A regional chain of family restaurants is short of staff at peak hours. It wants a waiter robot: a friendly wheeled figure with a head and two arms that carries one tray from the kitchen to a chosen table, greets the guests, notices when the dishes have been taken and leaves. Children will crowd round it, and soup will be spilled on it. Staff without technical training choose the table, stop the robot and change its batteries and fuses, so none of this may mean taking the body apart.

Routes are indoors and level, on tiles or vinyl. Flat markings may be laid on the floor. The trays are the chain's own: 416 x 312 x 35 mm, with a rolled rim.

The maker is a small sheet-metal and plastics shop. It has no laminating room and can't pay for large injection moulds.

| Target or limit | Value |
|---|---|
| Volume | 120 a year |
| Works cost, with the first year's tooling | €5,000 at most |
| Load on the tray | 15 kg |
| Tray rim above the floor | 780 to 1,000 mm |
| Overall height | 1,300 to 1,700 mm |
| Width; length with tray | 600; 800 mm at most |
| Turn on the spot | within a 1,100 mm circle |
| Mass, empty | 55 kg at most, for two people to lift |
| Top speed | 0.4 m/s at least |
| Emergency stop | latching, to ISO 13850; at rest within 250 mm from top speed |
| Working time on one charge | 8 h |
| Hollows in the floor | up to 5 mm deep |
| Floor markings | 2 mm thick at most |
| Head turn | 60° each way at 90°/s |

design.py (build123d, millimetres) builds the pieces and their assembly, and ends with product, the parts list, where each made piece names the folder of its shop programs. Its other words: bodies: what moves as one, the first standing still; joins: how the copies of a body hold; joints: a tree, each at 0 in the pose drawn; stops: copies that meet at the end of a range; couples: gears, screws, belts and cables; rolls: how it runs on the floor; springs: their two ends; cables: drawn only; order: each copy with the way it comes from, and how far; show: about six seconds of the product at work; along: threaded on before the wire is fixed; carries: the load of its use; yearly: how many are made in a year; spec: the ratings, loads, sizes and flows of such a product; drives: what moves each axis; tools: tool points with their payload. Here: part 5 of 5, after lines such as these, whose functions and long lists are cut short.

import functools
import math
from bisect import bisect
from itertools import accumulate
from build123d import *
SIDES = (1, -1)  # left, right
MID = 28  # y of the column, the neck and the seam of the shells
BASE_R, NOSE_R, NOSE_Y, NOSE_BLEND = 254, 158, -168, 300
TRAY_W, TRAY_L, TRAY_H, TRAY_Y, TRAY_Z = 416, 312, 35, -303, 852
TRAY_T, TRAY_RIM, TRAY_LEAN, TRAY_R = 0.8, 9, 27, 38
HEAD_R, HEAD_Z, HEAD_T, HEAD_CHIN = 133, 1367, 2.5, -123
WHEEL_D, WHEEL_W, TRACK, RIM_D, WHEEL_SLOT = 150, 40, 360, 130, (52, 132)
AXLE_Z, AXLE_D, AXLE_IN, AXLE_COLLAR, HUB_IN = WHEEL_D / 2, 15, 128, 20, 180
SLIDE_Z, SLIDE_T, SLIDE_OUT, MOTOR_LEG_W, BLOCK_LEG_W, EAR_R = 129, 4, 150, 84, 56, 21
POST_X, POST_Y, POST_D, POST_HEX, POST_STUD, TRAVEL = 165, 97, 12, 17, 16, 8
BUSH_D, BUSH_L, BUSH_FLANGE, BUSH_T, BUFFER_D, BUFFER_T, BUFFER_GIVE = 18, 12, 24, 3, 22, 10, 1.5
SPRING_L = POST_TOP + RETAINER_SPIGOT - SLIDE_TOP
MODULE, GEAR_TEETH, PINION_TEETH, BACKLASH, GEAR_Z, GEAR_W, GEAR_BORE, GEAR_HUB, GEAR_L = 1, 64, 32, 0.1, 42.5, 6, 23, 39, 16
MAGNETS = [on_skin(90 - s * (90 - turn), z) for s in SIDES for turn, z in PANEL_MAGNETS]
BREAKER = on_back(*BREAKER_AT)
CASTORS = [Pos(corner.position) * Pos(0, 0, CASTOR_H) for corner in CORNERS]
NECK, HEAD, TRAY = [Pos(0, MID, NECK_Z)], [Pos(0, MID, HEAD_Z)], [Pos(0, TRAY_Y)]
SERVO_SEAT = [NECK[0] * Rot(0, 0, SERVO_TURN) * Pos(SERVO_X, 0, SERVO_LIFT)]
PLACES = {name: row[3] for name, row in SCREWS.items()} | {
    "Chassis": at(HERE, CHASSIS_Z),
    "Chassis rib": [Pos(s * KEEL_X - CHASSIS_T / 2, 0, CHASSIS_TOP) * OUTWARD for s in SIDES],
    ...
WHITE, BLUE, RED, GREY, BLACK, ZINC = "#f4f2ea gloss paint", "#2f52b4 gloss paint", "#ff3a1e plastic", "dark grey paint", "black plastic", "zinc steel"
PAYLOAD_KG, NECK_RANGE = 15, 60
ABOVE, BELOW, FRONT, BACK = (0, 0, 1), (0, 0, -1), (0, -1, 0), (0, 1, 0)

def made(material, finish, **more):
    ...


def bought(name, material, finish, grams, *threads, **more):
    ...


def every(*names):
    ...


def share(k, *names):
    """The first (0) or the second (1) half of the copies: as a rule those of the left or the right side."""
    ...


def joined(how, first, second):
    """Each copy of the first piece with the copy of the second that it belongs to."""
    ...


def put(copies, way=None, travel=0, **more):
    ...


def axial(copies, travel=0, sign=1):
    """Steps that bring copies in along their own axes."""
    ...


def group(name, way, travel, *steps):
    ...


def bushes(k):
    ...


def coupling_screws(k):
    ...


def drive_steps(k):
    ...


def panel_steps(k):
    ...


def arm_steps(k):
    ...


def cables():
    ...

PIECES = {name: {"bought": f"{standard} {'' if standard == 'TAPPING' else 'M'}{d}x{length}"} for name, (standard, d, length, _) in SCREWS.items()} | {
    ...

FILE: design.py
    "Right eye": made("PETG", RED),
    "Left brow": made("PETG", RED),
    "Right brow": made("PETG", RED),
    "Mouth": made("PETG", RED),
    "Ear": made("PA12", BLUE),
    "Speaker": bought("flat loudspeaker 36 mm, 8 ohm 0.5 W", "steel", "black", 9),
}
WHEELS, ENDS = list(enumerate(("left", "right"))), list(enumerate(("rear left", "rear right", "front right", "front left")))
LENSES = ("Left eye", "Right eye", "Left brow", "Right brow", "Mouth")
RAIL_UNITS = ("Fuse", "Charge fuse", "Relay", "Terminal block")

product = {
    "name": "Restaurant waiter robot",
    "yearly": 120,
    "pieces": {name: entry if "bought" in entry else {"folder": name.lower().replace(" ", "_"), **entry} for name, entry in PIECES.items()},
    "bodies": {
        "frame": ["Chassis-1"],
        **{f"{side} drive": bushes(k) + share(k, "Slide plate", "Motor plate", "Sleeve", "Gearmotor case", "Motor screw", "Bearing block", "Block screw", "Wheel bearing outer", "Block circlip", "Hair guard") for k, side in WHEELS},
        **{f"{side} wheel": coupling_screws(k) + share(k, "Gearmotor shaft", "Coupling", "Axle", "Key", "Wheel bearing inner", "Wheel spacer", "Axle circlip", "Wheel hub", "Tyre", "Wheel washer", "Wheel screw") for k, side in WHEELS},
        **{f"{end} fork": [f"Castor fork-{k + 1}"] for k, end in ENDS},
        **{f"{end} castor": [f"Castor wheel-{k + 1}"] for k, end in ENDS},
        "head": ["Set screw-5", "Module screw-7", "Module screw-8", *every(
            "Neck spindle", "Neck liner", "Neck bearing inner", "Neck spacer", "Spindle circlip", "Neck gear", "Head mount", "Mount screw", "Face bracket", "Head grommet", "Head plug", "Face standoff", "Face board", "Face screw",
            "Voice module", "Head front", "Head back", "Head screw", "Crown tab", "Face mask", "Visor", *LENSES, "Ear", "Speaker")],
        "pinion": every("Servo output", "Servo horn", "Horn screw", "Neck pinion", "Pinion screw"),
    },
    # Every metric screw and nut in metal is set with medium threadlocker, except those of the covers and the boards.
    "joins": [
        *joined("weld", "Sleeve", "Slide plate"), *joined("weld", "Motor plate", "Slide plate"), *joined("weld", "Column foot", "Column"), *joined("weld", "Shoulder bar", "Column"),  # MIG fillets
        *joined("weld", "Chassis rib", "Chassis"), *joined("weld", "Castor bridge", "Chassis"), *joined("weld", "Bar end", "Shoulder bar"), *joined("weld", "Neck plate", "Column"), *joined("weld", "Neck plate", "Shoulder bar"),
        *joined("weld", "Shoulder gusset", "Column"), *joined("weld", "Shoulder gusset", "Shoulder bar"),
        *joined("weld", "Forearm tube", "Upper tube"), *joined("weld", "Arm plate", "Upper tube"), *joined("weld", "Elbow plate", "Upper tube"), *joined("weld", "Elbow plate", "Forearm tube"),
        *joined("weld", "Cross bar end", "Cross bar"), *joined("weld", "Saddle", "Cross bar"),  # TIG
        # Bushes (r7) and dowels (m6) are drawn at their nominal size, in reamed H7 holes
        *([bush, f"Sleeve-{k % 4 + 1}", "press"] for k, bush in enumerate(every("Bush"))),
        *([dowel, plate, "press"] for dowel, plate in zip(every("Dowel"), every("Bar end", "Arm plate"))),
        # Inner rings are tight; outer rings are only a push fit, shut in between lip and circlip
        *joined("press", "Wheel bearing outer", "Bearing block"), *joined("press", "Wheel bearing inner", "Axle"),
        *joined("press", "Neck bearing outer", "Neck housing"), *joined("press", "Neck bearing inner", "Neck spindle"),
        *joined("press", "Sonar", "Base cover"), *joined("press", "Pole boot", "Battery"),
        # Nuts and standoffs are clinched into the sheet, and the inserts are melted in
        *joined("press", "Clinch nut", "Battery box"), *joined("press", "Castor nut", "Castor bridge"), *joined("press", "Skirt nut", "Lower deck"), *joined("press", "Board standoff", "Lower deck"),
        *([post, bridge, "press"] for post, bridge in zip(every("Box standoff"), every("Castor bridge"))),
        *([insert, ("Left", "Right")[k // 2] + " hatch rail-1", "press"] for k, insert in enumerate(every("Hatch insert"))),
        *([unit, "Rail-1", "snap"] for unit in every(*RAIL_UNITS)),
        *([buffer, seat, "glue"] for buffer, seat in zip(every("Buffer"), every("Post", "Retainer"))),
        *(join for pieces in [
            ("Hair guard", "Bearing block"), ("Battery handle", "Battery"), ("Tray pad", "Load sensor"), ("Dish sensor", "Sensor bracket"), ("Tray ranger", "Cross bar"),
            ("Breaker plug", "Upper deck"), ("Button plug", "Column"), ("Screen plug", "Shoulder bar"), ("Servo plug", "Shoulder bar"), ("Neck liner", "Neck spindle"), ("Nose rib", "Base cover"),
            ("Shoulder liner", "Shoulder spacer"), ("Head grommet", "Face bracket"), ("Head plug", "Face bracket"),
            ("Ring foot", "Hem ring"), ("Ring foot", "Base cover"), ("Left seam tab", "Skirt front"), ("Right seam tab", "Skirt front"), ("Kick panel", "Skirt front"),
            ("Left hatch rail", "Skirt back"), ("Right hatch rail", "Skirt back"), ("Torso front", "Front waist rib"), ("Torso front", "Chest rib"),
            ("Screen bezel", "Torso back"), ("Neck sleeve", "Torso front"), ("Shoulder collar", "Shoulder cap"),
            ("Head front", "Head mount"), ("Crown tab", "Head front"), ("Face mask", "Head front"), ("Visor", "Face mask"), ("Ear", "Head front"), ("Speaker", "Ear"),
            *((lens_name, "Face mask") for lens_name in LENSES)] for join in joined("glue", *pieces)),
        *([copy, arm, "glue"] for copy, arm in zip(every("Forearm"), every("Left upper arm", "Right upper arm"))),
        *([plug, "Arm plate-1", "glue"] for plug in every("Arm plug")),
        *([pad, "Battery strap-1" if k < 3 else "Battery box-1", "glue"] for k, pad in enumerate(every("Battery pad"))),
        *(join for inner, outer, place in zip(share(0, "Magnet"), share(1, "Magnet"), MAGNETS) for join in (
            [inner, "Skirt back-1" if place.position.Y > MID else "Skirt front-1", "glue"], [outer, "Left panel-1" if place.position.X > 0 else "Right panel-1", "glue"], [outer, inner, "magnet"])),
        *(["Tray-1", pad, "rests"] for pad in every("Tray pad")),
        *(["Scarf-1", shell, "rests"] for shell in every("Torso front", "Torso back")),  # it is also knotted round the neck
    ],
    "joints": [
        *({"name": f"{side} suspension", "type": "slide", "on": "frame", "moves": f"{side} drive", "at": [SIDES[k] * POST_X, POST_Y, SLIDE_Z], "axis": ABOVE, "range": [-TRAVEL, BUFFER_GIVE]} for k, side in WHEELS),
        *({"name": f"{side} wheel", "type": "hinge", "on": f"{side} drive", "moves": f"{side} wheel", "at": [SIDES[k] * TRACK / 2, 0, AXLE_Z], "axis": [1, 0, 0]} for k, side in WHEELS),
        *({"name": f"{end} swivel", "type": "hinge", "on": "frame", "moves": f"{end} fork", "at": CASTORS[k].position, "axis": ABOVE} for k, end in ENDS),
        *({"name": f"{end} castor", "type": "hinge", "on": f"{end} fork", "moves": f"{end} castor", "at": PLACES["Castor wheel"][k].position, "axis": [1, 0, 0]} for k, end in ENDS),
        {"name": "neck", "type": "hinge", "on": "frame", "moves": "head", "at": NECK[0].position, "axis": ABOVE, "range": [-NECK_RANGE, NECK_RANGE]},
        {"name": "neck servo", "type": "hinge", "on": "frame", "moves": "pinion", "at": SERVO_SEAT[0].position, "axis": ABOVE},
    ],
    "stops": [{"joint": f"{side} suspension", "at": end, "between": [f"Bush-{2 * k + n}", f"Buffer-{2 * k + n}"]} for k, side in WHEELS for end, n in ((-TRAVEL, 1), (BUFFER_GIVE, 5))],
    "couples": [{"follows": "neck servo", "drive": "neck", "ratio": -GEAR_TEETH / PINION_TEETH, "between": ["Neck pinion-1", "Neck gear-1"]}],
    "springs": [{"copy": f"Spring-{k + 1}", "from": [f"{WHEELS[k // 2][1]} drive", place.position], "to": ["frame", place.position + Vector(0, 0, SPRING_L)]} for k, place in enumerate(PLACES["Spring"])],
    "rolls": {"along": FRONT, "wheels": [*([f"{side} wheel", f"Tyre-{k + 1}"] for k, side in WHEELS), *([f"{end} castor", f"Castor wheel-{k + 1}"] for k, end in ENDS)]},
    # Wheels: 3000 rpm through 50:1 is 60 rpm, 0.47 m/s. Neck: the servo stalls at 1.5 N m on 5 V, and is geared 2:1.
    "drives": [
        *({"joint": f"{side} wheel", "by": share(k, "Gearmotor case", "Gearmotor shaft"), "rated": 2.5, "peak": 5, "speed": 360} for k, side in WHEELS),
        {"joint": "neck", "by": ["Servo case-1", "Servo output-1"], "rated": 0.9, "peak": 2.7, "speed": 90},
    ],
    "tools": [{"on": "Tray-1", "at": [0, TRAY_Y, TRAY_Z + TRAY_T], "payload_kg": PAYLOAD_KG}],
    "carries": [{"on": ["Tray-1"], "newtons": round(9.81 * PAYLOAD_KG)}],
    "spec": {"size": [2 * BASE_R, None, HEAD_Z + HEAD_R], "grams": 42000, "volts": 24, "watts": 40, "run_hours": 8},
    # Rails
    #   24 V, 20 Ah: two batteries in series > 20 A fuse > 10 A breaker (the main switch) > plus rail, on 2.5 mm2; the minus rail is bonded to the frame.
    #   Charging, 4 A: charge socket > 6 A fuse > plus rail, and back from the minus rail, with the main switch on and the power button off.
    #   24 V switched, 5.2 A peak: plus rail > two relays in series > switched rail > both driver boards, on 2 x 1 mm2 with 10 A plugs, and the servo converter.
    #   The main board's fuses all reset themselves, and trip at twice the current given here.
    #   12 V, 3 A: plus rail > logic converter > main board, 1.1 A fuse > power button > screen, guide sensors, relay coils, and by a 0.25 A fuse the face board.
    #   5 V, 3 A: switched rail > servo converter > main board, 1.35 A fuse > neck servo alone (2 A at stall, which may trip the fuse if it lasts, but needn't).
    #   5 V, 2 A: the main board's switching regulator > controller, sonars, tag reader, the drivers' logic and the Hall sensors; by a 0.5 A fuse the voice module;
    #   by a resetting fuse each the load sensors (50 mA) and the tray's infrared sensors (0.1 A).
    # Loads and inputs
    #   Each gearmotor: its driver board (MC33035 and six MOSFETs, limited to 2.3 A, which is 5 N m) by the motor and hall cables; the windings are never shorted.
    #   Stop button: its NC contact lies between the power button and the relays' coils, by a short link and the stop cable; it cuts both drivers and the neck servo; logic and voice stay alive.
    #   Before each start the controller closes one relay at a time; 5 V from the servo converter then shows that the other is welded, and bars the start.
    #   Brake: either dropped relay (stop button, obstacle, reset or no power) lays the brake resistor across the switched rail, and the motors feed it through
    #   the MOSFETs' diodes with 0.7 A each at most. The loaded robot slows at up to 1 m/s2, half of what lifts its tail, in 155 mm from 0.47 m/s and 40 mm from 0.2; the route must be level.
    #   Three sonars in front and three behind, guides, tag reader, screen, servo and head: each by the main board's socket of that name.
    #   Load sensors, dish sensors and the ranger that looks ahead under the tray: by the junction box and the load cell and dish cables.
    #   Contact: a driven wheel whose Hall pulses stop has met something, and the controller drops both relays.
    #   The charger socket reads the battery's voltage and the charge plug's third pin, which blocks driving.
    #   Face board and speakers: from the voice module's terminals, where the head cable ends.
    "cables": cables(),
    # Service: fuses and batteries (by their handles, the rear one first) through the hatch; castors from below; face behind the head's back.
    # The torso's back parts at the button and screen plugs; the servo then gives up its pinion, four screws and its plug, and slides out backward.
    # The side panels pull off, and either half of the skirt unscrews to lay the boards open, the back once the breaker's plug behind the hatch is parted; base cover and hem ring then lift clear of the drives.
    "order": [
        put("Chassis"), put("Chassis rib", ABOVE, 20), put("Castor bridge", ABOVE, 20), *axial("Castor nut", 15), put("Box standoff", BELOW, 70),
        *(put([f"Castor {part}-{k + 1}" for part in ("plate", "fork", "wheel")], BELOW, 80) for k, _ in ENDS), *axial("Castor screw"), put("Skid", BELOW, 20), *axial("Skid screw"), put("Box leg", ABOVE, 20),
        put("Sensor carrier", path=[[0, 0, 10], [0, -30, 0], [0, 0, 60]]), *axial("Carrier screw"), put(["Guide sensor-1", "Tag reader-1"], ABOVE, 80), *axial(every("Sensor screw")[:4]),
        put("Post", ABOVE, 30), put(share(0, "Buffer"), ABOVE, 90),
        *drive_steps(0), *drive_steps(1), *axial("Post washer", 20), *axial("Post nut", 20),
        put(share(1, "Buffer"), ABOVE, 20), put("Spring", ABOVE, 50), put("Retainer", ABOVE, 20), *axial("Retainer screw"),
        *group("battery box", ABOVE, 180, put("Battery box"), *axial("Clinch nut", 10), *axial(every("Battery pad")[3:], 20, -1)), *axial("Box screw"),
        *(put([battery], ABOVE, 180) for battery in every("Battery")), put("Battery handle", ABOVE, 120), put("Pole boot", ABOVE, 20),
        *group("strap", ABOVE, 200, put("Battery strap"), put(every("Battery pad")[:3], BELOW, 180)), *axial("Strap screw"),
        put(share(0, "Pillar"), ABOVE, 250), *axial("Pillar screw"),
        *group("electrics", ABOVE, 100,
               put("Lower deck"), *axial("Skirt nut", 10), put("Board standoff", BELOW, 20), put("Grommet", ABOVE, 15), put("Rail", ABOVE, 20), *axial("Rail screw"), put(every(*RAIL_UNITS), ABOVE, 20),
               put(every("Logic converter", "Servo converter", "Brake resistor"), ABOVE, 20), *axial(every("Module screw")[:6]), put(every("Main board", "Driver board"), ABOVE, 80), *axial("Board screw")),
        put(share(1, "Pillar"), ABOVE, 100),
        *group("base cover", ABOVE, 420,
               put("Base cover"), put("Nose rib", BELOW, 120), *axial("Sonar", 40), *axial("Charge socket", 30), *axial("Socket nut", 20),
               *group("hood", FRONT, 40, put("Sensor hood"), put(["Guide sensor-2"], BACK, 70), *axial(every("Sensor screw")[4:])), *axial("Hood screw"),
               *group("hem ring", ABOVE, 40, put("Hem ring"), put("Ring foot", BELOW, 30))),
        *axial("Cover screw"), put("Upper deck", ABOVE, 60), put("Loom grommet", ABOVE, 15), *axial("Pillar nut", 20), put("Breaker plug", BACK, 20),
        *group("column", ABOVE, 40,
               put("Column"), put("Column foot", BELOW, 20), put("Shoulder bar", BACK, 20), put("Shoulder gusset", BELOW, 20),
               *axial("Bar end", 20), put("Neck plate", ABOVE, 20), *axial(share(0, "Dowel"), 20), *axial("Column grommet", 15),
               *group("neck", ABOVE, 20,
                      put("Neck housing"), put(share(1, "Neck bearing outer", "Neck bearing inner"), BELOW, 50), put("Neck spacer", BELOW, 45),
                      put(share(0, "Neck bearing outer", "Neck bearing inner"), BELOW, 20),
                      *group("spindle", ABOVE, 50, put("Neck spindle"), put("Neck gear", BELOW, 70), *axial(["Set screw-5"], 30)),
                      put("Spindle circlip", BELOW, 15), put("Distance ring", BELOW, 15), put("Housing circlip", BELOW, 15)),
               *axial("Housing screw"), put("Neck liner", ABOVE, 140), put("Servo standoff", ABOVE, 130), put(every("Servo plug", "Screen plug", "Button plug"), BACK, 20),
               put(every("Front waist rib", "Chest rib"), FRONT, 60), put(every("Back waist rib", "Back rib"), BACK, 60), *axial("Rib screw")),
        *axial("Column screw"), *axial("Column nut", 40),
        *group("skirt front", FRONT, 450, put("Skirt front"), put("Left seam tab", (-1, 0, 0), 30), put("Right seam tab", (1, 0, 0), 30), put("Kick panel", FRONT, 100)),
        *group("skirt back", BACK, 300, put("Skirt back"), put(every("Left hatch rail", "Right hatch rail"), FRONT, 220), *axial("Hatch insert", 15)),
        *axial("Skirt screw"), *axial("Waist screw"), *axial("Seam screw"), *axial(share(0, "Magnet"), 10), *panel_steps(0), *panel_steps(1),
        put("Breaker", path=[list(BREAKER.z_axis.direction * -30), [0, 0, -80], [0, 220, 0]]),  # through the hatch's opening
        *axial("Breaker nut", 20), put("Hatch", BACK, 100), *axial("Hatch screw"), put("Torso front", FRONT, 250),
        put("Neck sleeve", ABOVE, 80),
        # The servo goes in from behind, as it does in service
        *group("servo", BACK, 100, put("Servo plate"), put(every("Servo case", "Servo output"), BACK, 40), *axial(every("Servo screw")[:2])), *axial(every("Servo screw")[2:]),
        {"group": "pinion", "steps": [put("Servo horn"), put("Neck pinion", ABOVE, 10), *axial("Pinion screw")]}, put("@pinion", path=[[0, 0, 8], [0, 100, 0]]), *axial("Horn screw"),
        *arm_steps(0), *arm_steps(1), *axial("Shoulder liner", 90), *axial("Arm plug", 60),
        *(put(share(k, "Shoulder band"), (s, 0, 0), 110) for k, s in enumerate(SIDES)), *axial("Band screw"), *axial("Shoulder plate", 20), *axial("Plate screw"),
        *group("torso back", BACK, 250,
               put("Torso back"), put("Screen bezel", BACK, 40), put("Screen", BACK, 50), *axial("Screen screw"),
               *axial(every("Stop button", "Stop head"), 30), *axial("Stop contacts", 30, -1), *axial("Power button", 40), *axial("Button nut", 40)),
        *axial("Torso screw"),
        put("Crush sleeve", FRONT, 70),
        *group("cross bar", ABOVE, 80, put("Cross bar"), *axial("Cross bar end", 20), put("Saddle", ABOVE, 20)), *axial("Cross bar screw"), put("Tray ranger", FRONT, 30),
        put(every("Left hand", "Right hand"), FRONT, 100), *axial("Hand screw"),
        *group("dish sensors", ABOVE, 50, put("Sensor bracket"), put("Dish sensor", (-1, 0, 0), 25)), *axial("Bracket screw"),
        *group("cradle", ABOVE, 80,
               put("Cradle"), put("Tray hook", BELOW, 50), put("Tray stop", ABOVE, 20), *axial("Hook screw"),
               put("Load sensor", ABOVE, 20), *axial("Cell screw"), put("Tray pad", ABOVE, 10), put("Junction box", BELOW, 30), *axial("Junction screw")),
        *axial("Cradle screw"), put("Tray", ABOVE, 80),
        put("Head mount", ABOVE, 20), put("Face bracket", ABOVE, 40), *axial("Mount screw"), put("Head grommet", ABOVE, 10), put("Face standoff", FRONT, 20), put("Face board", FRONT, 20), *axial("Face screw"),
        put("Voice module", BACK, 100), *axial(every("Module screw")[6:]), put("Head plug", BACK, 20),
        *group("face", FRONT, 160, put("Head front"), put("Crown tab", BELOW, 40), put("Face mask", BACK, 140), put(every(*LENSES), FRONT, 40), put("Visor", FRONT, 100)),
        put("Head back", BACK, 150), *axial("Head screw"),
        *(step for k, s in enumerate(SIDES) for step in group(f"ear {k + 1}", (s, 0, 0), 20, put(share(k, "Ear")), put(share(k, "Speaker"), (-s, 0, 0), 15))),
        put("Scarf", in_place="tied"),
    ],
    "show": [
        {"light": True, "seconds": 0.5},
        {"move": {"roll": 700}, "seconds": 2.2},
        {"move": {"neck": -50}, "seconds": 0.8},
        {"move": {"neck": 50}, "seconds": 1.3},
        {"move": {"roll": 600, "neck": 0, **{f"{end} swivel": 180 for _, end in ENDS}}, "seconds": 0.9},
        {"move": {"roll": 250}, "seconds": 1.2},
    ],
}
